A consumer brand wants a foldable mini camera quadcopter, built for it under contract. Its buyers are beginners who carry it in a jacket pocket, open it with their fingers and fly it indoors or outside on calm, dry days, while they watch its picture on a phone. It must hold its height when the stick is released and show by its lights which end is the front.

Buyers fold it and change its battery by hand, without tools, and no wire may hang where a finger or a pocket can catch it. The top is to be in the brand's blue, and the brand wants to change that colour later without touching the rest.

The remote control, the phone app and the charging lead exist already. The lead holds a charger for one 3.7 V lithium cell and ends in a keyed two-pole BT2.0 socket.

| Need | Target or limit |
|---|---|
| Yearly volume | 200,000 |
| Folded, propellers fitted | at most 80 x 80 x 36 mm |
| Ready to fly, over the propellers | at most 120 x 120 mm |
| Flying mass | 30 g |
| Lift at full throttle | 0.15 N from each of four rotors |
| Supply | 3.7 V, 7.8 W on average in flight |
| Flight time on one charge | 0.13 h (about 8 minutes) |
| Camera | 480p, live on the phone |
| Folding | 1,000 times by hand |
| Fall on a hard floor | 1 m, with the battery neither pierced nor loose |
| Surroundings | 0 to 40 °C, dry |

## Design

Heights are from the floor. The camera looks along -y.

## Design decisions

**1. What the pocket and the battery fix.** At 7.8 W and 3.7 V the craft draws 2.1 A, so 0.13 h takes 274 mAh. I choose a 280 mAh pouch of 20 x 27 x 7 mm, which the true mass makes too small. A 240 mAh cell would be lighter but lasts 0.24 / 2.1 = 0.114 h. The arms see 0.15 N of lift at their ends, the motors' reaction, a hand that folds them, and falls.

**2. Large propellers on folding arms.** Each is 47 mm across. For 0.15 N such a disc needs about 0.9 W in ideal air; a 40 mm disc needs 47 / 40 = 1.18 times as much. The rotors stand on a 60 mm square, which leaves 13 mm between discs and makes the open craft 107 mm square. Rigid arms would therefore miss the 80 mm limit.

**3. A pinwheel fold.** All four arms turn 117° anticlockwise, each toward the middle of the next side. If they folded in mirrored pairs, two pods would share a side, and their blades, in one plane, would cross. The pivots stand on a 36 mm square with the rotors 17 mm out. At 117° a pod's axis stands 23.25 mm out from the body's centre, square to the side that it lies along. One degree more brings it in by 0.3 mm, and the front right pod then hits the lens ring.

**4. Motors without gears.** A 7 x 16 mm coreless motor carries its propeller on a 0.8 mm shaft. Full throttle asks about 0.6 mN m at 27,000 rpm. A straight line from 1.5 mN m at stall to 55,000 rpm unloaded gives 1.5 x (1 - 27/55) = 0.76 mN m. The shaft runs in the motor's own sleeves. The lift bends the arm by 0.15 x 17 = 2.6 N mm. The lower half's two side walls alone, 0.65 x 4.3 mm, bear that at about 0.6 MPa, so falls and moulding set the walls, not flight.

**5. A pivot that its screw can't pinch.** If the screw were the pivot pin, its tightness would set the arm's stiffness. Instead a 3.4 mm post on the upper shell stands on a cup in the lower shell, and the screw only draws these two together. The hub has 0.15 mm of air at each end and 0.05 mm on the radius. Over journals about 7 mm apart, that play lets an arm tip by 0.8°.

**6. Arms that stay open without a latch.** On two arms the motor's reaction pushes toward the fold: 0.6 mN m at full throttle, 1.5 if a blade jams. A springy finger in the hub's wall presses on a 45° flank in the lower shell and so holds the beam on its stop. I estimate 3.4 mN m, still to be tested. When the arm opens the finger leads, and a steep flank would lock it, so the folded position has an 8° ramp.

**7. An arm in two halves.** Motor, leads and hollow beam must be enclosed, and a two-part mould can't release a closed box. The arm is split at 17.1 mm. Its lower half has pod, duct, foot and a latch loop; its upper half has a cage that keeps the can down and lets it cool. The leads run from the motor's foot through the duct and beam, round a sleeve in the hub, and under the cap into the body. A tongue on the lower shell clamps them there, so that folding doesn't work on their plugs.

**8. The cell walled off below the board.** A pouch taped under the board would lie against solder joints and screw heads. Here it has its own bay with walls and roof. Foam holds it and covers the one screw head that comes through the roof above it, and shelves 0.35 mm above the cell take it in a fall. A hatch slides 2.6 mm aft to open, and its hollow takes the BT2.0 pair. The bay's rear end stands about 2 mm out of the belly's slope, because the camera head in front keeps the cell 2.15 mm aft of centre.

**9. Board, camera and air.** The flight board is a cross, 0.8 mm thick, whose open corners let the motor plugs by. It carries controller, gyroscope, pressure sensor, radio, motor switches and lights. Two white lamps in front and a red one at the rear right look out of the belly, which hides them from above. Two white chips and a red one therefore lie on top of the board as well, under clear rods that end 0.4 mm above the deck. At 5 mA each, the six lamps take 30 mA of the 0.35 A that the electronics draw. The cell bears 7 A, and 14 A in bursts. Full throttle takes 4 x 1.27 + 0.35 = 5.4 A, and four stalled motors 10.4 A. The controller cuts the motors when one draws over 1.67 A at 3.7 V for 0.2 s. The bought camera unit gives off 1 W; air enters by eight slots in the belly and leaves through 0.3 mm under the top plate's rim.

## Making 200,000 a year

- **Shells, top plate, camera bezel:** ABS, injection moulded, for stiff and paintable covers. Only the upper shell is painted, so the colour changes alone.
- **Arm halves, hatch:** PA6, injection moulded, because they hold the springs and snaps. There are 800,000 of each arm half a year.
- **Propellers:** PP, injection moulded in two hands.
- **What moulding asks:** walls of about 0.6 to 1 mm, drafted faces, and openings that the two mould halves form between them. The lower shell's stops lean 3° because the halves shut on each other there.
- **Flight board:** FR4, four layers, soldered by machine.
- **Foam pads:** die cut, self-adhesive.
- **Bought:** motors, cell, camera unit, switch, lamps, clear rods, keyed plugs, six thread-forming 1.4 mm screws.

## Assembly and service

1. Paint the upper shell, glue in the top plate and the three clear rods, stick in the sensor's foam.
2. Press each motor into a lower arm, thread its plug through the upper half's hub, lay the leads and latch the halves.
3. With the upper shell on its back, put the arms on their posts, like motors on each diagonal.
4. Solder switch, lamps, sockets and camera unit to the board on the bench. Lower it in with the camera's bezel, drive two screws, push in four motor plugs.
5. Stick in the cell's pad, pass the battery socket through the bay's window, close the lower shell and drive four screws.
6. Fit the cell and hatch, press on the propellers, each beside the cap with its letter, calibrate on a level table.

For service, the hatch and the propellers come off by hand, and four screws open the body.

## Check against the brief

| Target | Verdict |
|---|---|
| 200,000 a year | To be tested on the line; not costed |
| Folded, 80 x 80 x 36 mm | Missed if blades swing outward, up to 94 mm; 70 x 70 x 32 mm with the blades turned to within 8° of their arms. A slip-on clip must hold them there, within 80 x 80 x 36 mm in all; its shape and its grip are still to be worked out |
| Open, 120 mm square | Met: 107 mm |
| 30 g | Missed: about 33.5 g. Motors are 10.4 g, the cell 6.8 g, other bought parts 3 g, and mouldings, board, screws and wires about 13 g. A 0.4 Ah cell of 6.8 x 0.4 / 0.28 = 9.7 g and its deeper bay make it about 37 g. I see no cheap cure and ask the buyer: may it weigh 37 g and take 10.2 W? |
| 0.15 N a rotor | To be tested; it would be 0.6 / 0.33 = 1.8 times the weight, and 0.6 / 0.363 = 1.65 times with the larger cell |
| 3.7 V, 7.8 W | Voltage met; power missed by estimate, to be tested: it goes with lift^1.5, so hover takes 4 x 1.27 / 1.8^1.5 + 0.35 = 2.45 A, or 9.1 W, and at 37 g 4 x 1.27 / 1.65^1.5 + 0.35 = 2.75 A, or 10.2 W |
| 0.13 h | Missed by estimate, to be tested: 0.28 / 2.45 = 0.114 h uses the whole charge, with no reserve. A 0.4 Ah cell, about 3 mm thicker, must go into a bay deepened toward the floor; by estimate it lasts 0.4 / 2.75 = 0.145 h, again on the whole charge, so its reserve and its capacity at 0 °C must be worked out |
| 480p, live | 480p met by the bought unit; the live link to the phone is to be tested |
| 1,000 folds | To be tested, once the detent's bump is lowered as said below |
| 1 m fall | To be tested |
| 0 to 40 °C, dry | To be tested; nothing is sealed |
| Charging lead | Plug met: the cell has a BT2.0 plug. The charger's current and polarity aren't given and must be compared with the cell's |
| Height hold | To be tested |
| Lights | To be tested for brightness by day: two white in front and one red at the rear right, in the belly and again on the deck. Seen from behind, the top plate's band hides the front rods only from lower than atan((26.8 - 25.7) / 5.6) = 11° above the level |
| No tools, no loose wires | Met when new; the hatch's sprung tongue strains by about 1.5 x 0.9 x 0.6 / 4.5² = 4%, and dry PA6 bears only about 2.4% in frequent use. The tongue must grow from 4.5 to 6 mm, for 1.5 x 0.9 x 0.6 / 6² = 2.25%; its life and its weaker catch are then to be tested |
| Blue top, colour changed alone | Met for the upper shell; the plate on its deck stays black, and the brand must be asked whether it may |

Weak spots that stay open:

- The detent finger strains by an estimated 2 to 3% as the arm opens, and the shell's wall behind its ramp is only about 0.45 mm thick. A bump about a fifth lower must bring the strain down to 2.4% and leave more wall.
- The beam meets its leaning stop with its lower edge, which will wear first. Its sides lean 2° and must lean 3°, like the stop, to meet it flat.
- Folded, the front right pod clears the lens ring by about 0.02 mm, so play lets them touch. The lens lies deeper. The folded stop must move to 116°, which gives 0.3 mm more.
- Nothing holds the folded blades in place, and either hand of propeller fits any shaft. A swapped pair can flip the craft at the start, so the blades and the shell's caps beside them bear matching moulded letters, A and B. Whoever overlooks them can still swap a pair, so the controller must also cut the motors when the craft tips at the start; how is still to be worked out.
- Without propellers the folded craft is 55 mm square, so a storage well in a remote control must be larger than that.

## Short flights and loose blades

The model that follows doesn't yet have the larger cell, the blade clip or the other changes named above. All hold up its release, and so do the buyer's answers.

design.py (build123d, millimetres) builds the pieces and their assembly, and ends with product, the parts list, where each made piece names the folder of its shop programs. Its other words: bodies: what moves as one, the first standing still; joins: how the copies of a body hold; joints: a tree, each at 0 in the pose drawn; holds_by: the pair that keeps a setting, or hand, or load; stops: copies that meet at the end of a range; followers: pushed along until they touch; cables: drawn only; order: each copy with the way it comes from, and how far; show: about six seconds of the product at work; limbs: a latch, tab or flap that bends as part of its piece; yearly: how many are made in a year; spec: the ratings, loads, sizes and flows of such a product; drives: what moves each axis; tools: tool points with their payload; balances: it walks, flies, swims or balances. Part 1 of 2:

FILE: design.py
"""Folding mini camera quadcopter. The camera looks along -y; the feet stand on z = 0.

The shells are drawn about the body's axis, the arms about their fold axis and the propellers about their shaft, all with heights from the floor.
"""
import math
from functools import cache

from build123d import *


# ---- Axes
PIVOT = 18  # the fold axes stand at +-PIVOT in x and y
ARM = 17  # fold axis to rotor axis
FOLD = 117  # swing of an arm, anticlockwise from the diagonal
PIVOT_R = PIVOT * math.sqrt(2)
CORNERS = {"rear left": 45, "rear right": 135, "front right": 225, "front left": 315}
BLADE_ANGLES = {"rear left": 130, "rear right": 65, "front right": 143, "front left": 47}

# ---- Shells
WALL = 0.95
DRAFT = 0.6
SHUT_OFF = 3  # the lean of the lower shell's stops and window, where the mould's halves shut on each other
INSIDE_R, SHROUD_FOOT_R = 0.5, 0.3  # the lower shell's inside corners, and the one that a hub runs in
SEAM = 18
HALF = 17.5
SKIRT_TOP = 19.6
LEDGE_Z, LEDGE_OUT, LEDGE_IN = 22, 15.7, 14.7
DECK_Z, DECK_HALF, DECK_CORNER = 25.3, 13, 7
RECESS_Z, RECESS_HALF, RECESS_CORNER, RECESS_TAPER = 24.6, 10.5, 6.1, 57
RIDGE_FALL, RIDGE_NARROWS, RIDGE_SPREAD = 0.61, 0.4, 0.5  # per mm
EDGE_R = 0.4
CHINE_Z = 15.4
BELLY_Z, BELLY_X, BELLY_Y = 10.8, 13.2, 14.65
KEEL_HALF, KEEL_FROM, KEEL_RISE = 3, 16, 0.3  # from the belly up to each pivot
SKIRT_PAD = (0.3, 2.4, 0.9)  # on the left skirt: proud, long, high
LOCATORS, LOCATOR_W, LOCATOR_UP = {0: [0], 90: [-10.6, 10.6], 180: [0], 270: [-6.2, 6.2]}, 1, 0.8  # places along each side
INLET, INLET_X, INLET_Y = (2.8, 1), 14.6, (3.2, 5.2)  # air slots in the belly's slopes
OUTLET_HALF = 4.3  # the deck's window under the top plate

# ---- Pivots
CAP_R, CAP_FLAT_R, CAP_Z, CAP_EDGE_Z, CAP_TOP = 5.5, 4.4, 20.5, 22.3, 23.4
FLANGE_R, FLANGE_TOP, BAND_Z = 6.2, 18.8, 15.2
BOSS_Z, BOSS_TOP = 11.2, 12.2
HUB_R = 4.4
HUB_GAP, END_PLAY = 0.2, 0.15
POST_R, POST_END, THRUST_R = 1.7, 13.4, 2.2
CUP_R, HEAD_ROOM_R = 2.15, 1.5
PIVOT_PLAY = 0.05  # on the radius
WIRE_GATE, LEAD_PINCH = 2.2, 0.04  # the leads' way into the body, and how far the lower shell's tongue squeezes them there
SLEEVE_R, RING_WALL = 2.45, 0.6  # the sleeve that keeps the leads off the post, and its foot round the cup
CLIP, CLIP_R, CLIP_Z = (60, 92), 3, 14.9  # the clip that keeps the leads down in the hub: degrees, tip, underside
BUMP_AT, BUMP_R, BUMP_DEPTH, BUMP_Z, BUMP_LEAD = 192, 0.6, 0.55, 13.6, 1.2  # detent
RAMP, PRELOAD = 45, 0.3  # the open notch's flank, and how far it bends the finger: 3.4 N mm hold the arm on its stop and 7.5 fold it
FOLDED_RAMP, FOLDED_PRELOAD = 8, 0.15  # the slope of the folded notch's floor, and how far it bends the finger at the stop
FOLDED_NOTCH = (-50, 0, 8)  # its start, the bump's seat and its end, in degrees round the hub
FINGER_T, FINGER_ROOT, FINGER_END, FINGER_SLIT = 1, 272, 182, 15  # thickness, and degrees round the hub; it trails as the arm folds
FINGER_BOX = 2.85  # its free end lies further than this behind the axis

# ---- Screws
SCREW_D, PILOT_D, CLEAR_D = 1.4, 1.1, 1.6
HEAD_D, HEAD_H = 2.7, 1.15
SHELL_SCREW, BOARD_SCREW = 5, 4

# ---- Arms
ARM_WALL, HUB_WALL = 0.65, 0.7
ARM_SEAM = 17.1
BEAM_HALF, BEAM_Z, BEAM_DRAFT, BEAM_EDGE_R = 2.7, 12.8, 2, 0.25
HUB_Z, ARM_TOP = BOSS_TOP + END_PLAY, CAP_Z - END_PLAY
POD_R = 4.25
POD_KNEE, POD_END_Z, POD_END_R = 7.6, 4.2, 2.9
DUCT_X, DUCT_HALF, DUCT_Z = 10.9, 1.4, 6.2
FOOT_T, FOOT_OUT, FOOT_IN, FOOT_ROOT = 1, 17.7, 13.7, 11.8
DRAIN_W, DRAIN_FROM, DRAIN_TOP = 1.4, 2.1, 6.7
LOOP_HALF, LOOP_LEG, LOOP_BAR, LOOP_Z, LOOP_TOP, LOOP_T = 2.5, 0.9, 1.3, 15.4, 21.2, 0.7
POD_RIM, POD_RIM_H = 0.15, 0.8  # the lip round the pod under the seam
LUG_HALF, LUG_OUT, LUG_RAMP = 1.45, 0.45, 1.6
SILL_Z, CAGE_TOP, CAGE_POST, LID_FLAT = 22.7, 26.2, 2.1, 3.05
BLEND_R = 1.5  # from beam to pod
COLLAR_R, COLLAR_TOP, COLLAR_BORE_R = 2.3, 27, 1.65
PEG_AT, PEG_D, PEG_L = (8, -1.2), 1.2, 1.6
WIRE_WAY = (42, 205)  # degrees of the hub's lid that are open
PLUG_WAY = 58  # for its first degrees it is open through to the post's bore, on the side that flight and landing don't load

# ---- Motors: the pod's bore and the propeller's mate with a coreless 716, can 7 x 16, shaft 0.8 x 4.5
MOTOR_D, MOTOR_L, SHAFT_D, SHAFT_L = 7, 16, 0.8, 4.5
MOTOR_Z = 8.8
MOTOR_TOP = MOTOR_Z + MOTOR_L
BORE_R, SEAT_L = MOTOR_D / 2 - 0.02, 2.9  # the straight seat that centres the can in the cage
RIBS, RIB_R, RIB_CRUSH = 6, 0.4, 0.045  # crush ribs that grip the can in the pod

# ---- Propellers
PROP_D = 47
PROP_Z, PROP_TOP = 29.7, 32
PROP_HUB_R, PROP_HUB_Z = 2, 27.4
PROP_NECK_R, PROP_NECK_Z, PROP_BORE = 1.3, 25.3, 0.75
PROP_PIT_R, PROP_PIT_Z = 0.45, 30.2  # the hole in the hub's top
BLADE_T, BLADE_CAMBER = 0.8, 0.3
THRUST = 0.15  # newtons from each at full throttle, 27,000 rpm: 1.8 x the weight in all
BLADE_PLAN = [(1, 1.5), (3, 2.1), (6, 2.9), (10, 3.55), (15, 3.85), (19, 3.45), (22, 2.15)]  # radius, half chord
BLADE_TWIST = [(0.5, 2.4, 34), (4, 3.3, 25), (9, 4.3, 17), (15, 4.7, 12.5), (24, 4.2, 9)]  # radius, half width, degrees
LETTER_UP, CAP_LETTER, BLADE_LETTER, LETTER_R = 0.2, 4, 2.4, 8  # the raised letters that pair blades and caps: proud, high on each, and their place on the blade
LETTERS = {  # outline and holes of a letter 1 high
    "A": [[(-0.45, -0.5), (-0.26, -0.5), (-0.162, -0.22), (0.162, -0.22), (0.26, -0.5), (0.45, -0.5), (0.1, 0.5), (-0.1, 0.5)],
          [(-0.106, -0.06), (0.106, -0.06), (0, 0.243)]],
    "B": [[(-0.33, -0.5), (0.2, -0.5), (0.33, -0.37), (0.33, -0.1), (0.23, 0), (0.33, 0.1), (0.33, 0.37), (0.2, 0.5), (-0.33, 0.5)],
          [(-0.15, -0.34), (0.15, -0.34), (0.15, -0.08), (-0.15, -0.08)], [(-0.15, 0.08), (0.15, 0.08), (0.15, 0.34), (-0.15, 0.34)]],
}

# ---- Top plate
PLATE_HALF, PLATE_CORNER, PLATE_Z, PLATE_TOP, PLATE_BEVEL = 9.1, 5.6, 24.9, 26, 0.55  # the gap under its rim lets the warm air out
GROOVE_HALF, GROOVE_CORNER, GROOVE_W, GROOVE_DEEP = 7, 4.7, 0.7, 0.2
STRAP_HALF, STRAP_TOP, STRAP_FLAT, STRAP_END = 2.7, 26.8, 9.1, 10.5
PLATE_PEG_X, PLATE_PEG_D, PLATE_FEET = 6.4, 1.6, (10.6, 14.4)

# ---- Camera
HOOD_HALF, HOOD_Y, HOOD_TOP = 5.1, -16.4, 23.1
RING_R, RING_Y, LIP_R, LIP_Y, EYE_R = 4.8, -18.4, 4.2, -19, 3.35
HEAD_SIZE, HEAD_DEPTH, BARREL_D, BARREL_L = 8, 2.8, 4.6, 2.3
HEAD_Y = HOOD_Y + WALL + 0.1  # front of the camera head's square base
BEZEL_R, BEZEL_Y, LENS_R, PUPIL_R = 3.25, -18.7, 1, 1.6
BEZEL_RIM_R, BEZEL_RIM_T = 3.7, 0.8

# ---- Battery bay and hatch
CELL = (20, 27, 7)  # a 702025 pouch with its protection board folded over the front end
CELL_Y, BAY_GAP = 2.15, 0.25
PAD, PAD_FREE, PAD_T = (14, 24), 1, 0.7  # foam between the cell and the roof and screw over it, free and squeezed
ROOF_T, ROOF_END, ROOF_GAP = 0.9, 14.5, 0.2  # the bay's roof, its rear edge, and the air between it and the board
SHELF_X, SHELF_DROP = 7.2, 0.35  # the roof's thick edges, on which the cell lands in a crash
HATCH_T, HATCH_SLIDE, HATCH_PLAY = 0.9, 2.6, 0.15  # it slides aft to open
HATCH_FRONT, HATCH_REAR = -12.3, 16.5
DISH_X, DISH_FRONT, DISH_REAR, DISH_DEEP, DISH_LEAN = 7.4, -13.1, 8.5, 3.2, 0.6  # the hatch's hollow for the connector and its leads
EAR_X, EAR_FRONT, EAR_REAR = -11.3, -6.2, 0.8  # the branch of that hollow in which the pigtail comes down
HOOKS = [(1, -8.5), (1, 10), (-1, -9.8), (-1, 10)]  # side and y: unevenly spaced, so that the hatch fits one way only
HOOK_L, HOOK_T, HOOK_OUT, HOOK_LIFT = 2.4, 0.85, 0.85, 0.05
TONGUE_W, TONGUE_ROOT, TONGUE_SLOT, CATCH = 10, 11.4, 1, 0.6  # the sprung tongue and the height of its catch, which lets go at about 5 N
GRIP_RIBS, GRIP_RIB = 5, (10, 1, 0.3)
CONNECTOR, CONNECTOR_AT = (6, 11, 3), (2.75, -1.2)  # a mated BT2.0 pair
PLUG_IN, PLUG_OUT, PLUG_PITCH = 3.5, 4.5, 2
PIGTAIL_AT, PIGTAIL_PITCH = (-11.75, -2.35), 2.3  # where the socket's leads leave the board
PIGTAIL_WINDOW = (-5.25, 2.25)  # front and rear edge of the socket's way into the bay

# ---- Boards
BOARD_T = 0.8
BOARD_HALF, BOARD_ENDS, BOARD_EAR, BOARD_NOTCH = 12.6, (-15.35, 14.4), (15.35, 10.3), (4.7, -11.3)
BOARD_HOLES, BOARD_BOSS_R, BOARD_RESTS = [(6.6, -12.7), (-5.2, 12.6)], 1.45, (18.6, 21)
SWITCH_AT, SWITCH_BODY, KNOB, KNOB_L, SWITCH_THROW = (13.1, 0), (3.7, 8.6, 3.6), 1.5, 6, 2  # SS12D00
SOCKET_BODY, SOCKET_PITCH = (4.2, 4.5, 1.55), 1.2  # Pico-EZmate, two poles
SOCKET_X, SOCKET_Y = 12.9, {"rear left": 7.2, "rear right": 2.9, "front right": -7.2, "front left": -7.2}
FRONT_LIGHTS, REAR_LIGHT = [(-10.3, -14.4), (10.3, -14.4)], (-14.2, 8.1)
LIGHT_D, LIGHT_L, FRONT_SPACER, REAR_SPACER = 3, 5.3, 3.5, 4.5  # T-1 lamps, whose domes look out of the belly's slopes
TOP_LIGHTS, CHIP = [(-10.1, -8.3), (10.1, -8.3), (-10.1, 8.3)], (1.25, 2, 0.8)  # 0805 lamps on top of the board: two white in front, then the red one
GUIDE_R, GUIDE_GAP, GUIDE_UP = 0.9, 0.2, 0.4  # the clear rods over them: air under each, and how far it stands out of the deck
VIDEO, VIDEO_LIFT, RIBBON_SOCKET_Y = (18, 22, 0.8), 2, -8.8
HEADERS, HEADER_PITCH = [(7.9, -6.2), (-7.9, 6.2)], 1.27  # the two strips of three pins that the video board stands on
PAD_R = 1  # corners of all foam pads
SENSOR_AT, SENSOR, SENSOR_FOAM, SENSOR_GAP = (-11.1, 2.8), (2, 2.5, 0.95), (4, 4, 1.5), 1.1  # a rib squeezes the foam to the gap
AERIAL_PAD, AERIAL_X, AERIAL_Z = (5.2, 12.4), 12.3, 23.4
LEAD_D, CELL_LEAD_D, CELL_LEAD_BEND = 0.5, 1, 3.2  # AWG 28 and 24

SLOPE = math.tan(math.radians(DRAFT))
BEARING_R = HUB_R + HUB_GAP
STOP_Z = BEAM_Z + BEAM_EDGE_R  # the beam's lower edge meets the leaning stops here
STOP_HALF = BEAM_HALF - (ARM_SEAM - STOP_Z) * math.tan(math.radians(BEAM_DRAFT)) + (SEAM - STOP_Z) * math.tan(math.radians(SHUT_OFF))  # at the seam
CEILING = RECESS_Z - WALL
BUMP_PITCH_R = BEARING_R + BUMP_DEPTH - BUMP_R
NOTCH_Z = BUMP_Z - 0.2
FINGER_TOP = ARM_SEAM - 0.15
RING_OUT = CUP_R + PIVOT_PLAY + RING_WALL
HUB_FLOOR = HUB_Z + ARM_WALL + 0.15
BAY = (CELL[0] + 2 * BAY_GAP, CELL[1] + 2 * BAY_GAP)
BAY_X, BAY_FRONT, BAY_REAR, FLOOR_Z = BAY[0] / 2, CELL_Y - BAY[1] / 2, CELL_Y + BAY[1] / 2, BELLY_Z + WALL
ROOF_Z = BELLY_Z + CELL[2] + PAD_T
BOARD_Z = ROOF_Z + ROOF_T + ROOF_GAP
BOARD_TOP = BOARD_Z + BOARD_T
SENSOR_RIB_Z = BOARD_TOP + SENSOR[2] + SENSOR_GAP
VIDEO_Z = BOARD_TOP + VIDEO_LIFT
GUIDE_Z = BOARD_TOP + CHIP[2] + GUIDE_GAP
HOOK_X, HOOK_Z = BAY_X + 0.05 + HOOK_T, FLOOR_Z + HOOK_LIFT  # a hook's outer face, and the underside of its barb
TRACK_X = BAY_X + WALL + 0.05  # the edge of the floor that a hook slides over
HOOK_PLACES = [Pos(0, y) * Rot(0, 0, 90 - 90 * side) for side, y in HOOKS]
SOCKET_AT = {corner: (SOCKET_X if "left" in corner else -SOCKET_X, y) for corner, y in SOCKET_Y.items()}


def polar(r, angle):
    return (r * math.cos(math.radians(angle)), r * math.sin(math.radians(angle)))


def at_pivots():
    """The four fold axes, x pointing outward along the diagonal."""
    return PolarLocations(PIVOT_R, 4, start_angle=45)


def level(z):
    return Plane.XY.offset(z)


def octagon(half, corner):
    points = [(half, -corner), (half, corner), (corner, half), (-corner, half)]
    return Polygon(*points, *[(-x, -y) for x, y in points], align=None)


def letter(name, height):
    """The plan of an A or a B."""
    outline, *holes = [[(height * x, height * y) for x, y in points] for points in LETTERS[name]]
    with BuildSketch() as sketch:
        Polygon(*outline, align=None)
        for hole in holes:
            Polygon(*hole, align=None, mode=Mode.SUBTRACT)
    return sketch.sketch


def sector(r, start, end):
    with BuildSketch() as sketch:
        with BuildLine():
            arc = CenterArc((0, 0), r, start, end - start)
            Polyline(arc @ 1, (0, 0), arc @ 0)
        make_face()
    return sketch.sketch


def turned(*points):
    """A solid of revolution about z through (radius, z) points."""
    with BuildPart() as part:
        with BuildSketch(Plane.XZ):
            Polygon(*points, align=None)
        revolve(axis=Axis.Z)
    return part.part


def peg(r, z0, z1, draft=DRAFT):
    """A round boss or bore that narrows from z0 to z1."""
    return turned((0, z0), (r, z0), (r - abs(z1 - z0) * math.tan(math.radians(draft)), z1), (0, z1))


def prism(sketch, z0, z1, draft=0.0):
    """A plan drawn out from z0 to z1; it narrows by the draft."""
    with BuildPart() as part:
        with BuildSketch(level(z0)):
            add(sketch)
        extrude(amount=z1 - z0, taper=draft)
    return part.part


def block(x0, x1, y0, y1, z0, z1, draft=0.0):
    """A rib or pocket that narrows from z0 to z1."""
    with BuildSketch() as plan:
        with Locations(((x0 + x1) / 2, (y0 + y1) / 2)):
            Rectangle(abs(x1 - x0), abs(y1 - y0))
    return prism(plan.sketch, z0, z1, draft)


def hopper(first, second, radius):
    """The solid between two level rectangles, each (x0, x1, y0, y1, z), with round corners."""
    with BuildPart() as part:
        for x0, x1, y0, y1, z in (first, second):
            with BuildSketch(level(z)):
                with Locations(((x0 + x1) / 2, (y0 + y1) / 2)):
                    RectangleRounded(x1 - x0, y1 - y0, radius)
        loft(ruled=True)
    return part.part


def pyramid(side_x, side_y):
    """The solid that has these half profiles, (half width, z), across x and across y."""
    with BuildPart() as part:
        for plane, side, mode in ((Plane.XZ, side_x, Mode.ADD), (Plane.YZ, side_y, Mode.INTERSECT)):
            with BuildSketch(plane):
                Polygon(*side, *[(-w, z) for w, z in reversed(side)], align=None)
            extrude(amount=2 * HALF, both=True, mode=mode)
    return part.part


def beam_sweep(half):
    """What a beam of this half width sweeps round its pivot, from the open stop to the folded one."""
    reach = 12
    with BuildSketch() as plan:
        shut = Vector(reach, half).rotate(Axis.Z, FOLD)
        Polygon((0, -half), (reach, -half), (reach, reach), (shut.X, shut.Y), polar(half, FOLD + 90), align=None)
    return plan.sketch


def swing_room(z0, z1, draft=0.0, grow=0.0):
    """The room of an arm's beam and hub; it narrows from z0 to z1."""
    with BuildPart() as room:
        add(prism(beam_sweep(BEAM_HALF + grow), z0, z1, draft))
        add(peg(BEARING_R + grow, z0, z1, draft))
    return room.part


def nose_ring(side):
    """Half of the stepped ring round the lens: side 1 above the seam, -1 below."""
    with BuildPart() as ring:
        with BuildSketch(level(SEAM)):
            Polygon((0, HOOD_Y + 0.5), (RING_R, HOOD_Y + 0.5), (RING_R, RING_Y + 0.2), (RING_R - 0.2, RING_Y), (LIP_R, RING_Y),
                    (LIP_R, LIP_Y + 0.2), (LIP_R - 0.2, LIP_Y), (0, LIP_Y), align=None)
        revolve(axis=Axis((0, 0, SEAM), (0, -side, 0)), revolution_arc=180)
    return ring.part


@cache
def eye():
    """The bore for the bezel and the groove for its rim."""
    with BuildPart() as bore:
        with BuildSketch(Plane.XZ.offset(-HEAD_Y - 0.5)):
            with Locations((0, SEAM)):
                Circle(EYE_R)
        extrude(amount=5)
        with BuildSketch(Plane.XZ.offset(-HEAD_Y - 0.5)):
            with Locations((0, SEAM)):
                Circle(BEZEL_RIM_R + 0.1)
        extrude(amount=BEZEL_RIM_T + 0.55)
    return bore.part


# ---------------------------------------------------------------- upper shell
def scoop(inset):
    """The stepped hollow in the +x side, between the flanks of two ridges."""
    k = inset
    skirt, ledge_out, ledge_in, deck = (Vector(*p) for p in ((HALF - k, SKIRT_TOP - k / 3), (LEDGE_OUT - k / 2, LEDGE_Z - k), (LEDGE_IN - 0.6 * k, LEDGE_Z - k), (DECK_HALF - 0.6 * k, DECK_Z - k)))
    below, above = skirt + (skirt - ledge_out) / 2, deck + (deck - ledge_in) / 2
    with BuildPart() as hollow:
        with BuildSketch(Plane.XZ) as side:
            Polygon(below, ledge_out, ledge_in, above, (HALF + 2, above.Y), align=None)
            fillet([v for v in side.vertices() if abs(v.X - ledge_out.X) < 0.01], EDGE_R)
        extrude(amount=HALF, both=True)
        flank = Vector(RIDGE_NARROWS, -1, RIDGE_SPREAD).rotate(Axis.Z, 45)
        for s in (1, -1):
            split(bisect_by=Plane((DECK_HALF, s * DECK_CORNER, DECK_Z), z_dir=(flank.X, s * flank.Y, flank.Z)).offset(-k))
        if not inset:
            fillet([e for e in hollow.edges() if abs(e.center().Z - (ledge_in.Y + above.Y) / 2) < 0.01 and e.center().X < LEDGE_IN], 1.5)
    return hollow.part


def dome(inset):
    """The deck, its four ridges and the hollows between them; inset by the wall, the room under it."""
    top, start = DECK_Z - inset, (DECK_HALF + DECK_CORNER) / math.sqrt(2) - 0.28 * inset
    with BuildPart() as fall:
        with BuildSketch(Plane.XZ):
            Polygon((start, top), (start + 15, top - 15 * RIDGE_FALL), (start + 15, top), align=None)
        extrude(amount=12, both=True)
    with BuildPart() as body:
        add(block(inset - HALF, HALF - inset, inset - HALF, HALF - inset, SEAM - inset, top, DRAFT))
        with PolarLocations(0, 4, start_angle=45):
            add(fall.part, mode=Mode.SUBTRACT)
        fillet([e for e in body.edges().group_by(Axis.Z)[-1] if abs(e.center().X * e.center().Y) > 1], 2 - inset)
        with PolarLocations(0, 4):
            add(scoop(inset), mode=Mode.SUBTRACT)
        if not inset:
            crown = [e for f in body.faces() if f.normal_at().Z > 0.8 and f.bounding_box().max.Z > LEDGE_Z + 1 for e in f.edges()]
            fillet([e for e in crown if crown.count(e) == 1 and e.bounding_box().max.Z > LEDGE_Z], EDGE_R)
    return body.part


def recess(grow):
    """The octagonal dish in the deck."""
    half, corner, fall = RECESS_HALF + 0.3 * grow, RECESS_CORNER + 0.12 * grow, (DECK_Z - RECESS_Z) * math.tan(math.radians(RECESS_TAPER))
    with BuildPart() as dish:
        with BuildSketch(level(DECK_Z - grow)):
            octagon(half, corner)
        with BuildSketch(level(RECESS_Z - grow)):
            octagon(half - fall, corner - fall * math.tan(math.radians(22.5)))
        loft(ruled=True)
    return dish.part


def cap():
    with BuildPart() as part:
        add(turned((0, SEAM), (CAP_R + 0.04, SEAM), (CAP_R - 0.02, CAP_EDGE_Z), (CAP_FLAT_R, CAP_TOP), (0, CAP_TOP)))
        fillet(part.edges().filter_by(GeomType.CIRCLE).filter_by_position(Axis.Z, CAP_Z, CAP_TOP + 1), EDGE_R)
    return part.part


def upper_lobe():
    """Cap, half shroud and flange round one pivot."""
    with BuildPart() as lobe:
        add(cap())
        add(prism(sector(FLANGE_R, 195, 360), SEAM, FLANGE_TOP))
        add(swing_room(SEAM, CAP_Z, DRAFT), mode=Mode.SUBTRACT)
    return lobe.part


@cache
def upper_skin():
    with BuildPart() as skin:
        add(dome(0))
        add(recess(0), mode=Mode.SUBTRACT)
        fillet([e for e in skin.edges().group_by(Axis.Z)[-1] if math.hypot(e.center().X, e.center().Y) < DECK_HALF - 1], 2 * EDGE_R)
        with at_pivots():
            add(swing_room(SEAM - 1, DECK_Z), mode=Mode.SUBTRACT)
            add(upper_lobe())
        with BuildPart() as hood:
            add(block(-HOOD_HALF, HOOD_HALF, HOOD_Y, -DECK_HALF + 1, SEAM + 1, HOOD_TOP, DRAFT))
            fillet(hood.edges().filter_by_position(Axis.Z, SEAM + 2, HOOD_TOP + 1), 0.25)
        add(nose_ring(1))
        add(block(HALF - 0.5, HALF + SKIRT_PAD[0], -SKIRT_PAD[1] / 2, SKIRT_PAD[1] / 2, SEAM, SEAM + SKIRT_PAD[2], 10))
    return skin.part


@cache
def upper_room():
    """All that the core forms in the upper shell."""
    with BuildPart() as room:
        add(dome(WALL))
        add(recess(WALL), mode=Mode.SUBTRACT)
        with at_pivots():
            add(swing_room(DECK_Z, SEAM - 2, DRAFT, WALL + 0.05), mode=Mode.SUBTRACT)
        add(block(-HEAD_SIZE / 2 - 0.15, HEAD_SIZE / 2 + 0.15, HEAD_Y - 0.1, -DECK_HALF + 1, SEAM - WALL, HOOD_TOP - WALL, DRAFT))
        add(eye())
        with at_pivots():
            add(turned((0, CAP_Z - 1), (BEARING_R - 0.08, CAP_Z - 1), (BEARING_R - 0.12, CAP_EDGE_Z - 0.4), (CAP_FLAT_R - 0.4, CAP_TOP - WALL), (0, CAP_TOP - WALL)))
            add(block(-CAP_R - 1, -HUB_R + 0.5, -WIRE_GATE / 2, WIRE_GATE / 2, SEAM - WALL, CAP_Z, DRAFT))
    return room.part


def pivot_post():
    """The post that an arm turns on: thrust shoulder, journal, lead-in and the screw's pilot hole."""
    end_r, pilot = POST_R - (CAP_Z - POST_END) * SLOPE, PILOT_D / 2
    return turned((0, CAP_TOP - 0.5), (THRUST_R, CAP_TOP - 0.5), (THRUST_R, CAP_Z), (POST_R, CAP_Z), (end_r, POST_END + 0.3), (end_r - 0.3, POST_END),
                  (pilot + 0.15, POST_END), (pilot + 0.02, POST_END + 0.15), (pilot - 0.065, CAP_TOP - WALL - 0.1), (0, CAP_TOP - WALL - 0.1))


@cache
def make_upper_shell():
    with BuildPart() as shell:
        add(upper_skin())
        add(upper_room(), mode=Mode.SUBTRACT)
        with at_pivots():
            add(pivot_post())
        with BuildPart():  # bosses for the board, and ribs that guide its edges and back it over each motor socket
            with Locations(*BOARD_HOLES):
                add(peg(BOARD_BOSS_R, DECK_Z - WALL + 0.2, BOARD_TOP))
            for x, y in SOCKET_AT.values():
                with Locations(Pos(0, y) * Rot(0, 0, 0 if x > 0 else 180)):
                    add(block(SOCKET_X + 0.7, HALF, -WALL / 2, WALL / 2, DECK_Z, BOARD_TOP, DRAFT))
                    add(hopper((BOARD_EAR[0] + 0.1, HALF, -0.42, 0.42, BOARD_TOP), (BOARD_EAR[0] + 0.4, HALF, -0.4, 0.4, BOARD_Z), 0.1))
            add(dome(WALL / 2), mode=Mode.INTERSECT)
        with Locations(*BOARD_HOLES):
            tip, pilot = BOARD_Z + BOARD_SCREW, PILOT_D / 2
            add(turned((0, BOARD_TOP), (pilot, BOARD_TOP), (pilot - 0.025, tip - 0.4), (0.15, tip + 0.55), (0, tip + 0.55)), mode=Mode.SUBTRACT)
        with Locations(SENSOR_AT):
            add(block(-WALL / 2, WALL / 2, -SENSOR_FOAM[1] / 2, SENSOR_FOAM[1] / 2, DECK_Z - WALL + 0.1, SENSOR_RIB_Z, DRAFT))
        for corner, angle in CORNERS.items():  # each cap bears its propeller's letter, upright for a pilot behind the craft
            with Locations(Pos(*polar(PIVOT_R, angle)) * Rot(0, 0, 180)):
                add(prism(letter("A" if corner in CLOCKWISE else "B", CAP_LETTER), CAP_TOP - 0.3, CAP_TOP + LETTER_UP))
        with Locations(*TOP_LIGHTS):  # for the clear rods
            add(peg(GUIDE_R, CEILING, DECK_Z + 1, 0), mode=Mode.SUBTRACT)
        # the window in which the video board's chips lie, under the top plate
        add(block(-OUTLET_HALF, OUTLET_HALF, -PLATE_HALF - 0.35, PLATE_HALF + 0.35, DECK_Z, CEILING - 0.1, DRAFT), mode=Mode.SUBTRACT)
        with Locations((-PLATE_PEG_X, 0), (PLATE_PEG_X, 0)):
            add(peg(PLATE_PEG_D / 2 + 0.1, CEILING - 0.1, RECESS_Z + 0.1, 0), mode=Mode.SUBTRACT)
    return shell.part


def plate_hollow():
    """The band is cored out from below."""
    return block(1.1 - PLATE_HALF, PLATE_HALF - 1.1, WALL - STRAP_HALF, STRAP_HALF - WALL, PLATE_Z, STRAP_TOP - 1.1)


@cache
def make_top_plate():
    with BuildPart() as plate:
        with BuildSketch(level(PLATE_Z)):
            fillet(octagon(PLATE_HALF, PLATE_CORNER).vertices(), 1.2)
        extrude(amount=PLATE_TOP - PLATE_Z)
        chamfer(plate.edges().group_by(Axis.Z)[-1], PLATE_BEVEL)
        with BuildSketch(level(PLATE_TOP)):
            octagon(GROOVE_HALF, GROOVE_CORNER)
            offset(amount=-GROOVE_W, kind=Kind.INTERSECTION, mode=Mode.SUBTRACT)
        extrude(amount=-GROOVE_DEEP, mode=Mode.SUBTRACT)
        with BuildPart() as strap:
            with BuildSketch(Plane.XZ):
                half = [(STRAP_END, DECK_Z + 0.05), (STRAP_END, DECK_Z + 0.45), (STRAP_FLAT, STRAP_TOP)]
                Polygon(*half, *[(-x, z) for x, z in reversed(half)], align=None)
            extrude(amount=STRAP_HALF, both=True)
            fillet(strap.edges().filter_by_position(Axis.Z, DECK_Z + 0.6, STRAP_TOP + 1), 0.25)
        add(plate_hollow(), mode=Mode.SUBTRACT)
        with Locations((-PLATE_PEG_X, 0), (PLATE_PEG_X, 0)):
            r = PLATE_PEG_D / 2
            add(turned((0, CEILING + 0.05), (r - 0.3, CEILING + 0.05), (r, CEILING + 0.35), (r, RECESS_Z), (r + 0.5, RECESS_Z), (r + 0.5, PLATE_TOP), (0, PLATE_TOP)))
        with GridLocations(*PLATE_FEET, 2, 2):
            add(peg(0.7, PLATE_Z + 0.1, RECESS_Z))
    return plate.part


# ---------------------------------------------------------------- lower shell
def tub(inset):
    """The tray with its sloping belly and four keels; inset by the wall, the room in it."""
    k = inset
    rim = [(HALF - k, SEAM + k), (HALF - k - 0.05, CHINE_Z + 0.4 * k)]
    with BuildPart() as keel:
        with BuildSketch(Plane.YZ.offset(KEEL_FROM - 4)) as section:
            Polygon(*[(s * (KEEL_HALF - 0.6 * k + w), BOSS_Z + k - 4 * KEEL_RISE + h) for s, w, h in ((-1, 0, 0), (1, 0, 0), (1, 4, 8), (-1, 4, 8))], align=None)
            if inset:
                fillet(section.vertices().group_by(Axis.Y)[0], INSIDE_R)
        extrude(amount=(PIVOT_R - KEEL_FROM + 4) * math.hypot(1, KEEL_RISE), dir=(1, 0, KEEL_RISE))
    with BuildPart() as body:
        add(pyramid(rim + [(BELLY_X - 0.45 * k, BELLY_Z + k)], rim + [(BELLY_Y - 0.6 * k, BELLY_Z + k)]))
        if inset:
            fillet(body.edges().group_by(Axis.Z)[0], INSIDE_R)
        with PolarLocations(0, 4, start_angle=45):
            add(keel.part)
        walls = rim + [(rim[1][0] - 0.1, BELLY_Z + k)]
        add(pyramid(walls, walls), mode=Mode.INTERSECT)
    return body.part


def lower_lobe():
    """Boss, half shroud and band round one pivot."""
    with BuildPart() as lobe:
        add(peg(CAP_R, SEAM, BOSS_Z))
        fillet(lobe.edges().group_by(Axis.Z)[0], 0.25)
        add(prism(sector(FLANGE_R - 0.1, 195, 360), SEAM, BAND_Z, DRAFT))
    return lobe.part


def folded_notch():
    """A long, flat ramp: the finger leads as the arm opens, and would lock on a steep flank."""
    seat = BEARING_R + BUMP_DEPTH - FOLDED_PRELOAD + (SEAM - BUMP_Z - BUMP_LEAD) * SLOPE  # at the seam
    rise = BEARING_R * math.tan(math.radians(FOLDED_RAMP))
    with BuildSketch() as notch:
        with BuildLine():
            ramp = ThreePointArc(*[polar(seat + rise * math.radians(angle), BUMP_AT + FOLD + angle) for angle in FOLDED_NOTCH])
            Polyline(ramp @ 1, (0, 0), ramp @ 0)
        make_face()
        fillet(notch.vertices().sort_by_distance(ramp @ 1)[0], INSIDE_R)
    return notch.sketch


@cache
def lower_swing():
    """The arm's room in the lower shell, with the detent's two notches: one whose flank wedges the open arm against its stop, and a ramp for the folded arm."""
    with BuildPart() as room:
        for sweep in (prism(beam_sweep(STOP_HALF), SEAM, BOSS_TOP, SHUT_OFF), peg(BEARING_R, SEAM, BOSS_TOP)):
            with BuildPart() as rounded:
                add(sweep)
                fillet(rounded.edges().group_by(Axis.Z)[0], SHROUD_FOOT_R)
        with BuildSketch(level(SEAM)):
            with Locations(Pos(*polar(BUMP_PITCH_R, BUMP_AT)) * Rot(0, 0, BUMP_AT + RAMP)):
                with Locations((BUMP_R - PRELOAD, 0)):
                    RectangleRounded(2 * BUMP_R, 2 * BUMP_R + 0.1, 0.3, align=(Align.MAX, Align.CENTER))
        extrude(amount=NOTCH_Z - SEAM)
        add(prism(folded_notch(), SEAM, NOTCH_Z, DRAFT))
    return room.part


@cache
def lower_skin():
    with BuildPart() as skin:
        add(tub(0))
        add(block(-BAY_X - WALL, BAY_X + WALL, 0, BAY_REAR + WALL, CHINE_Z, BELLY_Z, DRAFT))  # the bay's rear end stands out of the slope, to take the cell's full length
        with at_pivots():
            add(lower_lobe())
            add(lower_swing(), mode=Mode.SUBTRACT)
        add(nose_ring(-1))
    return skin.part


@cache
def lower_room():
    with BuildPart() as room:
        add(tub(WALL))
        with at_pivots():
            add(swing_room(BELLY_Z, SEAM + 2, DRAFT, WALL + 0.08), mode=Mode.SUBTRACT)
        add(eye())
    return room.part


def hook_track(y):
    """Front and rear end of the way on which a hook slides."""
    return y - HOOK_L / 2, y + HOOK_L / 2 + HATCH_SLIDE + HATCH_PLAY


def bay_foot():
    """The fillet between the bay's walls and the floor; it leaves the hooks' tracks free."""
    r = INSIDE_R
    with BuildPart() as foot:
        add(block(-BAY_X - WALL, BAY_X + WALL, BAY_FRONT - WALL, HALF, BELLY_Z, FLOOR_Z + 2 * r, DRAFT))
        add(block(-BAY_X - WALL - 2 * r, BAY_X + WALL + 2 * r, BAY_FRONT - WALL - 2 * r, HALF + 2 * r, BELLY_Z, FLOOR_Z))
        fillet(foot.faces().filter_by(Plane.XY).sort_by(Axis.Z)[1].inner_wires()[0].edges(), r)
        for side, y in HOOKS:
            add(block(side * BAY_X, side * HALF, *hook_track(y), FLOOR_Z, CHINE_Z), mode=Mode.SUBTRACT)
    return foot.part


def pigtail_window():
    """The socket is passed flat through here into the bay; at its sill, it just opens the wall."""
    inner = 0.1 - BAY_X + (BOARD_Z - FLOOR_Z) * math.tan(math.radians(SHUT_OFF))
    return block(-BAY_X - WALL - 2 * INSIDE_R, inner, *PIGTAIL_WINDOW, BOARD_Z, FLOOR_Z, SHUT_OFF)


def bay_box():
    """Walls and roof between the pouch and all that is live or sharp; the front wall also backs the camera head."""
    with BuildPart() as box:
        add(block(-BAY_X - WALL, BAY_X + WALL, BAY_FRONT - WALL, BAY_REAR + WALL, BELLY_Z, ROOF_Z + ROOF_T, DRAFT))
        chamfer(box.edges().group_by(Axis.Z)[-1], 0.4)
        add(bay_foot())
        add(block(-HALF, HALF, ROOF_END, HALF, SEAM, BOARD_Z), mode=Mode.SUBTRACT)
        add(tub(WALL / 2) + block(-HALF, HALF, -HALF, HALF, SEAM, BOARD_Z), mode=Mode.INTERSECT)
        with Locations((0, CELL_Y / 2)), GridLocations(*BOARD_RESTS, 2, 2):  # the board's corners lie on these
            add(peg(0.9, ROOF_Z + 0.1, BOARD_Z - 0.03))
        with Locations(*BOARD_HOLES):
            add(peg(HEAD_D / 2 + 0.25, BOARD_Z, BOARD_Z - HEAD_H - 0.15), mode=Mode.SUBTRACT)
        with Locations(BOARD_HOLES[1]):
            add(block(-HEAD_D / 2, HEAD_D / 2, 0, HALF, BOARD_Z, ROOF_Z - 0.2), mode=Mode.SUBTRACT)
        with Locations(*SOCKET_AT.values()):
            x, y = SOCKET_BODY[0] / 2 + 0.15, SOCKET_BODY[1] / 2 + 0.2
            add(block(-x, x, -y, y, BOARD_Z, BOARD_Z - SOCKET_BODY[2] - 0.15), mode=Mode.SUBTRACT)
        with Locations(*HEADERS):  # room for the pins' ends
            add(block(-0.7, 0.7, -1.7 * HEADER_PITCH, 1.7 * HEADER_PITCH, BOARD_Z, ROOF_Z + ROOF_T - SHELF_DROP), mode=Mode.SUBTRACT)
        add(pigtail_window(), mode=Mode.SUBTRACT)
    return box.part


@cache
def bay_room():
    """The cell's room, with the tracks for the hatch's hooks and the seat for its catch."""
    with BuildSketch() as plan:
        with Locations((0, CELL_Y)):
            RectangleRounded(*BAY, 0.8)
    with BuildPart() as room:
        for top, span in ((ROOF_Z - SHELF_DROP, HALF), (ROOF_Z, SHELF_X)):  # under the shelves, and between them
            with BuildPart() as vault:
                add(prism(plan.sketch, BELLY_Z, top, DRAFT))
                fillet(vault.edges().group_by(Axis.Z)[-1], INSIDE_R)
                add(block(-span, span, -HALF, ROOF_END, BELLY_Z, top), mode=Mode.INTERSECT)
        with BuildPart():  # open above, behind the roof
            add(prism(plan.sketch, BELLY_Z, SEAM, DRAFT))
            split(bisect_by=Plane.XZ.offset(-ROOF_END), keep=Keep.BOTTOM)
        for side, y in HOOKS:
            add(block(side * (BAY_X - 1), side * TRACK_X, *hook_track(y), BELLY_Z, HOOK_Z + HATCH_T + HATCH_PLAY))
        with BuildSketch(Plane.YZ):
            Polygon((BAY_REAR - 0.3, BELLY_Z), (BAY_REAR + CATCH, BELLY_Z), (BAY_REAR - 0.3, BELLY_Z + CATCH + 0.3), align=None)
        extrude(amount=TONGUE_W / 2 + HATCH_PLAY, both=True)
    return room.part


@cache
def belly_openings():
    """The hooks' ways in, the slot that grips the pigtail, the switch's slot, the lamps' holes and the air inlets."""
    with BuildPart() as holes:
        with BuildSketch(level(BELLY_Z - 1)):
            with Locations(*[(side * HOOK_X, y + HATCH_SLIDE) for side, y in HOOKS]):
                Rectangle(2 * (HOOK_OUT + HATCH_PLAY), HOOK_L + 2 * HATCH_PLAY)
            with Locations((-BAY_X, PIGTAIL_AT[1])):
                Rectangle(3.4 * CELL_LEAD_D, 2 * CELL_LEAD_D - LEAD_PINCH)
        extrude(amount=WALL + 1.2)
        with BuildSketch(level(BELLY_Z - 1)):
            with Locations(SWITCH_AT):
                Rectangle(KNOB + 0.4, KNOB + SWITCH_THROW + 0.6)
            with Locations(*FRONT_LIGHTS, REAR_LIGHT):
                Circle(LIGHT_D / 2 + 0.2)
            for y in INLET_Y:
                with GridLocations(2 * INLET_X, 2 * y, 2, 2):
                    SlotOverall(*INLET)
        extrude(amount=CHINE_Z - BELLY_Z + 1)
    return holes.part


def head_room():
    return peg(HEAD_ROOM_R, BOSS_Z, POST_END - WALL, 2)


def lead_tongue():
    """Rises into the upper shell's gate and clamps the motor's leads there, so that folding doesn't work on their plug."""
    with BuildPart() as tongue:
        add(block(-CAP_R - 0.65, -BEARING_R - BUMP_DEPTH, 0.1 - WIRE_GATE / 2, WIRE_GATE / 2 - 0.1, BOSS_TOP + 0.7, CAP_Z - LEAD_D + LEAD_PINCH, DRAFT))
        fillet(tongue.edges().group_by(Axis.Z)[-1], 0.25)
    return tongue.part


@cache
def make_lower_shell():
    with BuildPart() as shell:
        add(lower_skin())
        add(lower_room(), mode=Mode.SUBTRACT)
        with at_pivots():  # the cup that the post stands on and the screw's head lies in
            add(turned((0, BOSS_TOP - 0.1), (CUP_R, BOSS_TOP - 0.1), (CUP_R, POST_END - 0.3), (CUP_R - 0.3, POST_END), (0, POST_END)))
            add(head_room(), mode=Mode.SUBTRACT)
            add(peg(CLEAR_D / 2, BOSS_Z, POST_END, 0), mode=Mode.SUBTRACT)
            add(lead_tongue())
        for turn, places in LOCATORS.items():  # ribs that rise into the upper shell
            with Locations(*[Rot(0, 0, turn) * Pos(0, y) for y in places]):
                add(block(HALF - WALL - 1, HALF - WALL - 0.08, -LOCATOR_W / 2, LOCATOR_W / 2, CHINE_Z - 0.6, SEAM + LOCATOR_UP, DRAFT))
                add(block(HALF - WALL - 0.5, HALF - WALL + 0.2, -LOCATOR_W / 2, LOCATOR_W / 2, CHINE_Z - 0.1, SEAM, DRAFT))
        add(bay_box())
        add(bay_room(), mode=Mode.SUBTRACT)
        add(belly_openings(), mode=Mode.SUBTRACT)
    return shell.part


# ---------------------------------------------------------------- arms
def beam(half, z_end):
    """The beam between hub and pod, from the arm's seam up or down to z_end."""
    lean = abs(z_end - ARM_SEAM) * math.tan(math.radians(BEAM_DRAFT))
    with BuildPart() as part:
        with BuildSketch(Plane.YZ) as section:
            Polygon((-half, ARM_SEAM), (half, ARM_SEAM), (half - lean, z_end), (lean - half, z_end), align=None)
            fillet([v for v in section.vertices() if abs(v.Y - z_end) < 0.01], BEAM_EDGE_R)
        extrude(amount=ARM, dir=(1, 0, 0))
    return part.part


def blend(z_end):
    """The fillets between the beam's sides and the pod, from the arm's seam up or down to z_end."""
    with BuildSketch() as plan:
        with Locations((ARM, 0)):
            Circle(POD_R - 0.005)
            Rectangle(POD_R + 2 * BLEND_R, 2 * BEAM_HALF - 0.01, align=(Align.MAX, Align.CENTER))
        fillet([v for v in plan.vertices() if abs(abs(v.Y) - BEAM_HALF) < 0.1 and v.X > ARM - POD_R], BLEND_R)
    return prism(plan.sketch, ARM_SEAM, z_end, BEAM_DRAFT + 0.1)


@cache
def lower_arm_room():
    """Hub, beam, duct and motor bore, as the core forms them."""
    w = ARM_WALL
    with BuildPart() as room:
        add(peg(HUB_R - HUB_WALL, ARM_SEAM, HUB_FLOOR))
        add(beam(BEAM_HALF - w, BEAM_Z + w))
        add(block(DUCT_X + w, ARM, w - DUCT_HALF, DUCT_HALF - w, BEAM_Z + w + 0.1, DUCT_Z + w, DRAFT))
        with Locations((ARM, 0)):
            add(turned((0, ARM_SEAM), (BORE_R + 0.3, ARM_SEAM), (BORE_R + 0.15, ARM_SEAM - 0.3), (BORE_R + 0.065, MOTOR_Z), (BORE_R - 0.35, MOTOR_Z),
                       (BORE_R - 0.37, POD_KNEE - 0.6), (POD_END_R - 0.45, POD_END_Z + w), (0, POD_END_Z + w)))
            with PolarLocations(MOTOR_D / 2 - RIB_CRUSH + RIB_R, RIBS, start_angle=180 / RIBS):
                add(turned((0, MOTOR_Z), (RIB_R, MOTOR_Z), (RIB_R, ARM_SEAM - 1.4), (RIB_R - 0.25, ARM_SEAM - 0.4), (0, ARM_SEAM - 0.4)), mode=Mode.SUBTRACT)
    return room.part


@cache
def finger():
    """The thick stretch of the hub's wall that is the detent's spring."""
    with BuildPart() as wall:
        add(prism(sector(HUB_R - 0.3, FINGER_END, FINGER_ROOT + 20), HUB_Z, FINGER_TOP))
        add(peg(HUB_R - FINGER_T, ARM_SEAM, HUB_Z), mode=Mode.SUBTRACT)
    return wall.part


@cache
def finger_slot():
    """Frees the finger from the hub's floor."""
    with BuildPart() as slot:
        add(prism(sector(HUB_R, FINGER_END - FINGER_SLIT, FINGER_ROOT), HUB_Z, HUB_FLOOR))
        add(peg(HUB_R - FINGER_T, ARM_SEAM, HUB_Z), mode=Mode.INTERSECT)
        add(peg(RING_OUT, HUB_Z - 1, HUB_Z + 2, 0), mode=Mode.SUBTRACT)
    return slot.part


def finger_gaps():
    """The slit at the finger's end and the gap over it."""
    with BuildPart() as gaps:
        add(prism(sector(HUB_R + 1, FINGER_END - FINGER_SLIT, FINGER_END), ARM_SEAM, HUB_Z, DRAFT))
        add(prism(sector(HUB_R + 1, FINGER_END - 1, FINGER_ROOT), FINGER_TOP, ARM_SEAM))
        add(peg(RING_OUT, HUB_Z - 1, ARM_SEAM + 1, 0), mode=Mode.SUBTRACT)
    return gaps.part


def sleeve():
    """Stands between the leads and the post, from the hub's floor to its lid."""
    step, top = POST_END + 0.15 + ARM_WALL, ARM_TOP - ARM_WALL - 0.25
    return turned((0, HUB_Z), (RING_OUT, HUB_Z), (RING_OUT, step - 0.3), (SLEEVE_R + 0.05, step + 0.1), (SLEEVE_R - 0.01, top), (0, top))


def sleeve_bore():
    """The journal on the cup, and the post's way through the sleeve."""
    r, step, top = CUP_R + PIVOT_PLAY, POST_END + 0.15, ARM_TOP - ARM_WALL - 0.25
    return turned((0, HUB_Z), (r, HUB_Z), (r, step - 0.3), (POST_R + 0.16, step), (POST_R + 0.1, top), (0, top))


def clip_zone(z0, z1, r):
    """The sector of the hub in which the leads' clip lies, out to r."""
    with BuildPart() as zone:
        add(prism(sector(r, *CLIP), z0, z1))
        add(peg(CLIP_R, z0, z1, 0), mode=Mode.SUBTRACT)
    return zone.part


def under_clip():
    """The window in the hub's floor through which the mould forms the clip."""
    return clip_zone(HUB_Z, CLIP_Z, HUB_R) & peg(HUB_R - HUB_WALL, ARM_SEAM, HUB_Z)

def drains():
    """Three slots in the pod's cone, through which the motor breathes."""
    with BuildPart() as slots:
        with BuildSketch(Plane.YZ.offset(DRAIN_FROM)) as arch:
            Polygon((-DRAIN_W / 2, POD_END_Z - 0.1), (DRAIN_W / 2, POD_END_Z - 0.1), (DRAIN_W / 2 - 0.05, DRAIN_TOP), (0.05 - DRAIN_W / 2, DRAIN_TOP), align=None)
            fillet(arch.vertices().group_by(Axis.Y)[-1], 0.4)
        slot = extrude(amount=POD_R, dir=(1, 0, 0), mode=Mode.PRIVATE)
        with Locations((ARM, 0)), PolarLocations(0, 3, start_angle=-90, angular_range=270):
            add(slot)
    return slots.part


def latch_loop():
    """The loop that rises from the pod and snaps over the upper half's lug."""
    inner, outer = POD_R + 0.05, POD_R + 0.05 + LOOP_T
    with BuildPart() as loop:
        add(turned((POD_R - 0.3, LOOP_Z), (outer - 0.3, LOOP_Z), (outer, LOOP_Z + 0.8), (outer, ARM_SEAM), (outer - 0.05, LOOP_TOP), (inner + 0.3, LOOP_TOP),
                   (inner + 0.03, LOOP_TOP - 0.3), (inner, ARM_SEAM), (POD_R - 0.3, ARM_SEAM)))
        with BuildSketch(Plane.YZ) as front:
            Polygon((-LOOP_HALF, LOOP_Z), (LOOP_HALF, LOOP_Z), (LOOP_HALF, ARM_SEAM), (LOOP_HALF - 0.05, LOOP_TOP), (0.05 - LOOP_HALF, LOOP_TOP), (-LOOP_HALF, ARM_SEAM), align=None)
            fillet(front.vertices().group_by(Axis.Y)[-1], 0.7)
        extrude(amount=2 * POD_R, mode=Mode.INTERSECT)
        add(loop_window(), mode=Mode.SUBTRACT)
    return loop.part


def loop_window():
    return block(POD_R - 1, POD_R + 2, LOOP_LEG - LOOP_HALF - 0.05, LOOP_HALF - LOOP_LEG + 0.05, LOOP_Z - 1, LOOP_TOP - LOOP_BAR, DRAFT)


@cache
def make_lower_arm():
    with BuildPart() as arm:
        add(peg(HUB_R, ARM_SEAM, HUB_Z))
        add(beam(BEAM_HALF, BEAM_Z))
        add(blend(BEAM_Z + 0.25))
        with BuildPart() as pod:
            with Locations((ARM, 0)):
                add(turned((0, ARM_SEAM), (POD_R, ARM_SEAM), (POD_R - (ARM_SEAM - POD_KNEE) * SLOPE, POD_KNEE), (POD_END_R, POD_END_Z), (0, POD_END_Z)))
            fillet(pod.edges().filter_by(GeomType.CIRCLE).sort_by(Axis.Z)[1], 4)
            fillet(pod.edges().filter_by(GeomType.CIRCLE).sort_by(Axis.Z)[0], 0.4)
        with BuildPart() as duct:
            add(block(DUCT_X, ARM, -DUCT_HALF, DUCT_HALF, BEAM_Z + 0.1, DUCT_Z, DRAFT))
            fillet([e for e in duct.edges() if e.center().X < ARM - 1 and e.center().Z < BEAM_Z], 0.35)
        with BuildPart():  # the foot
            with BuildSketch(Plane.XZ) as blade:
                Polygon((FOOT_IN, 0), (FOOT_OUT, 0), (FOOT_OUT + 0.1, DUCT_Z + 0.1), (FOOT_ROOT, DUCT_Z + 0.1), align=None)
                fillet(blade.vertices().group_by(Axis.Y)[0], 0.7)
            extrude(amount=FOOT_T, both=True)
            add(block(0, 2 * ARM, -FOOT_T / 2 - 0.05, FOOT_T / 2 + 0.05, DUCT_Z + 0.1, -0.1, DRAFT), mode=Mode.INTERSECT)
        with Locations((ARM, 0)):
            add(turned((0, ARM_SEAM), (POD_R + POD_RIM, ARM_SEAM), (POD_R + POD_RIM, ARM_SEAM - POD_RIM_H / 2), (POD_R - 0.1, ARM_SEAM - POD_RIM_H), (0, ARM_SEAM - POD_RIM_H))
                - loop_window())
            add(latch_loop())
        add(lower_arm_room(), mode=Mode.SUBTRACT)
        add(drains(), mode=Mode.SUBTRACT)
        add(sleeve())
        add(sleeve_bore(), mode=Mode.SUBTRACT)
        add(clip_zone(CLIP_Z, CLIP_Z + ARM_WALL, HUB_R - 0.3))
        add(under_clip(), mode=Mode.SUBTRACT)
        # the detent: a springy finger of the hub's wall with a bump on its end, drawn unbent
        add(finger())
        add(finger_slot(), mode=Mode.SUBTRACT)
        add(finger_gaps(), mode=Mode.SUBTRACT)
        for z, out, r in ((BUMP_Z, HUB_R - 0.3, 0.2), (BUMP_Z + BUMP_LEAD, BUMP_PITCH_R, BUMP_R), (FINGER_TOP, BUMP_PITCH_R, BUMP_R)):
            with BuildSketch(level(z)):
                with Locations(polar(out, BUMP_AT)):
                    Circle(r)
        loft(ruled=True)
        with Locations(PEG_AT):
            add(peg(PEG_D / 2 + ARM_WALL, BEAM_Z + 0.3, ARM_SEAM))
            add(peg(PEG_D / 2 + 0.07, ARM_SEAM, ARM_SEAM - 3), mode=Mode.SUBTRACT)
    return arm.part


@cache
def upper_arm_room():
    w, lid = ARM_WALL, MOTOR_TOP + 0.2
    with BuildPart() as room:
        add(peg(HUB_R - HUB_WALL, ARM_SEAM, ARM_TOP - w - 0.15))
        add(beam(BEAM_HALF - w, ARM_TOP - w - 0.15))
        with Locations((ARM, 0)):
            add(peg(POD_R, ARM_SEAM, ARM_TOP), mode=Mode.SUBTRACT)
            add(turned((0, ARM_SEAM), (BORE_R + 0.3, ARM_SEAM), (BORE_R + 0.11, ARM_SEAM + 0.3), (BORE_R + 0.06, lid - SEAT_L - 0.2),
                       (BORE_R, lid - SEAT_L), (BORE_R, lid), (0, lid)))
    return room.part


@cache
def cage_windows():
    """Four windows between the posts, open from above."""
    with BuildPart() as windows:
        with PolarLocations(0, 4):
            add(block(CAGE_POST / 2 - 0.05, 2 * POD_R, CAGE_POST / 2 - 0.05, 2 * POD_R, CAGE_TOP + 0.1, SILL_Z, 3))
        add(peg(BORE_R - 0.05, SILL_Z - 1, CAGE_TOP + 1), mode=Mode.SUBTRACT)
        with PolarLocations(0, 4, start_angle=45):  # the lid's straight edges
            add(block(LID_FLAT, BORE_R, -CAGE_POST * 0.7, CAGE_POST * 0.7, CAGE_TOP + 0.1, MOTOR_TOP, 3))
    return windows.part


@cache
def wire_way():
    """The opening in the hub's lid through which the leads leave the arm, with the keyhole that their plug passes on edge."""
    sill = ARM_TOP - ARM_WALL - 0.2
    with BuildPart() as way:
        add(prism(sector(HUB_R + 1, *WIRE_WAY), sill, ARM_TOP))
        add(peg(SLEEVE_R, ARM_SEAM, ARM_TOP + 1, 0), mode=Mode.SUBTRACT)
        add(prism(sector(HUB_R, WIRE_WAY[0], WIRE_WAY[0] + PLUG_WAY), sill, ARM_TOP))
    return way.part


def latch_lug():
    top = LOOP_TOP - LOOP_BAR - 0.15
    with BuildPart() as lug:
        add(turned((POD_R - 0.3, ARM_SEAM), (POD_R - 0.02, ARM_SEAM), (POD_R + LUG_OUT, ARM_SEAM + LUG_RAMP), (POD_R + LUG_OUT, top), (POD_R - 0.3, top)))
        add(block(0, 2 * POD_R, -LUG_HALF, LUG_HALF, ARM_SEAM, top + 0.1, DRAFT), mode=Mode.INTERSECT)
    return lug.part


@cache
def make_upper_arm():
    with BuildPart() as arm:
        add(peg(HUB_R, ARM_SEAM, ARM_TOP))
        add(beam(BEAM_HALF, ARM_TOP))
        add(blend(ARM_TOP - 0.25))
        with BuildPart(mode=Mode.PRIVATE) as cage:
            add(peg(POD_R, ARM_SEAM, CAGE_TOP))
            fillet(cage.edges().group_by(Axis.Z)[-1], 0.45)
            add(peg(COLLAR_R, CAGE_TOP, COLLAR_TOP, 3))
            add(peg(COLLAR_BORE_R, MOTOR_TOP, COLLAR_TOP, 0), mode=Mode.SUBTRACT)
            add(cage_windows(), mode=Mode.SUBTRACT)
            add(latch_lug())
        with Locations((ARM, 0)):
            add(cage.part)
        add(upper_arm_room(), mode=Mode.SUBTRACT)
        add(peg(POST_R + PIVOT_PLAY, ARM_TOP - 1, ARM_TOP, 0), mode=Mode.SUBTRACT)
        add(wire_way(), mode=Mode.SUBTRACT)
        with Locations(PEG_AT):
            r = PEG_D / 2
            add(peg(r + 0.45, ARM_TOP - 0.3, ARM_SEAM, 0))
            add(turned((0, ARM_SEAM), (r, ARM_SEAM), (r, ARM_SEAM - PEG_L + 0.3), (r - 0.25, ARM_SEAM - PEG_L), (0, ARM_SEAM - PEG_L)))
    return arm.part


# ---------------------------------------------------------------- propellers
def blade_line(half, angle):
    """Trailing edge, crown and leading edge of a blade section, (y, z)."""
    rise = half * math.tan(math.radians(angle))
    return [(-half, PROP_Z - rise - BLADE_CAMBER), (0, PROP_Z), (half, PROP_Z + rise - BLADE_CAMBER)]


def blade():
    """One blade along +x, its leading edge toward +y."""
    with BuildPart() as part:
        for r, half, angle in BLADE_TWIST:
            t, land = BLADE_T / 2 / math.cos(math.radians(angle)), 0.16
            with BuildSketch(Plane.YZ.offset(r)):
                with BuildLine():
                    tail, crown, nose = blade_line(half, angle)
                    back, face = [ThreePointArc((tail[0], tail[1] + s * land), (0, crown[1] + s * t), (nose[0], nose[1] + s * land)) for s in (1, -1)]
                    Line(back @ 0, face @ 0)
                    Line(back @ 1, face @ 1)
                make_face()
        loft()
        with BuildSketch(level(PROP_Z - 3)):
            with BuildLine():
                edge = Spline(*BLADE_PLAN, (PROP_D / 2, 0), *[(r, -c) for r, c in reversed(BLADE_PLAN)])
                Line(edge @ 0, edge @ 1)
            make_face()
        extrude(amount=6, mode=Mode.INTERSECT)
    return part.part


def blade_letter(name):
    """Follows the blade's upper face and stands proud of it."""
    with BuildPart() as mark:
        with Locations((LETTER_R, 0)):
            add(prism(letter(name, BLADE_LETTER), PROP_Z - 2, PROP_Z + 2))
        add(Pos(0, 0, LETTER_UP) * blade(), mode=Mode.INTERSECT)
    return mark.part


@cache
def propeller(name):
    """Bears its letter on both blades; as drawn here, it turns anticlockwise, seen from above."""
    with BuildPart() as prop:
        r, bore = PROP_HUB_R, PROP_BORE / 2
        add(turned((0, PROP_NECK_Z), (PROP_NECK_R - 0.03, PROP_NECK_Z), (PROP_NECK_R, PROP_HUB_Z), (r - 0.2, PROP_HUB_Z), (r, PROP_Z - 1.6), (r, PROP_Z + 1.3),
                   (r - 0.05, PROP_TOP), (0, PROP_TOP)))
        fillet(prop.edges().group_by(Axis.Z)[-1], 0.4)
        with PolarLocations(0, 2):
            add(blade())
            add(blade_letter(name))
        stop = MOTOR_TOP + SHAFT_L  # the bore is blind, so that the shaft's end keeps the hub off the motor
        add(turned((0, PROP_NECK_Z), (bore + 0.3, PROP_NECK_Z), (bore, PROP_NECK_Z + 0.3), (bore, stop), (0, stop)), mode=Mode.SUBTRACT)
        add(peg(PROP_PIT_R, PROP_TOP, PROP_PIT_Z), mode=Mode.SUBTRACT)
    return prop.part


@cache
def make_propeller_b():
    """Turns anticlockwise, seen from above."""
    return propeller("B")
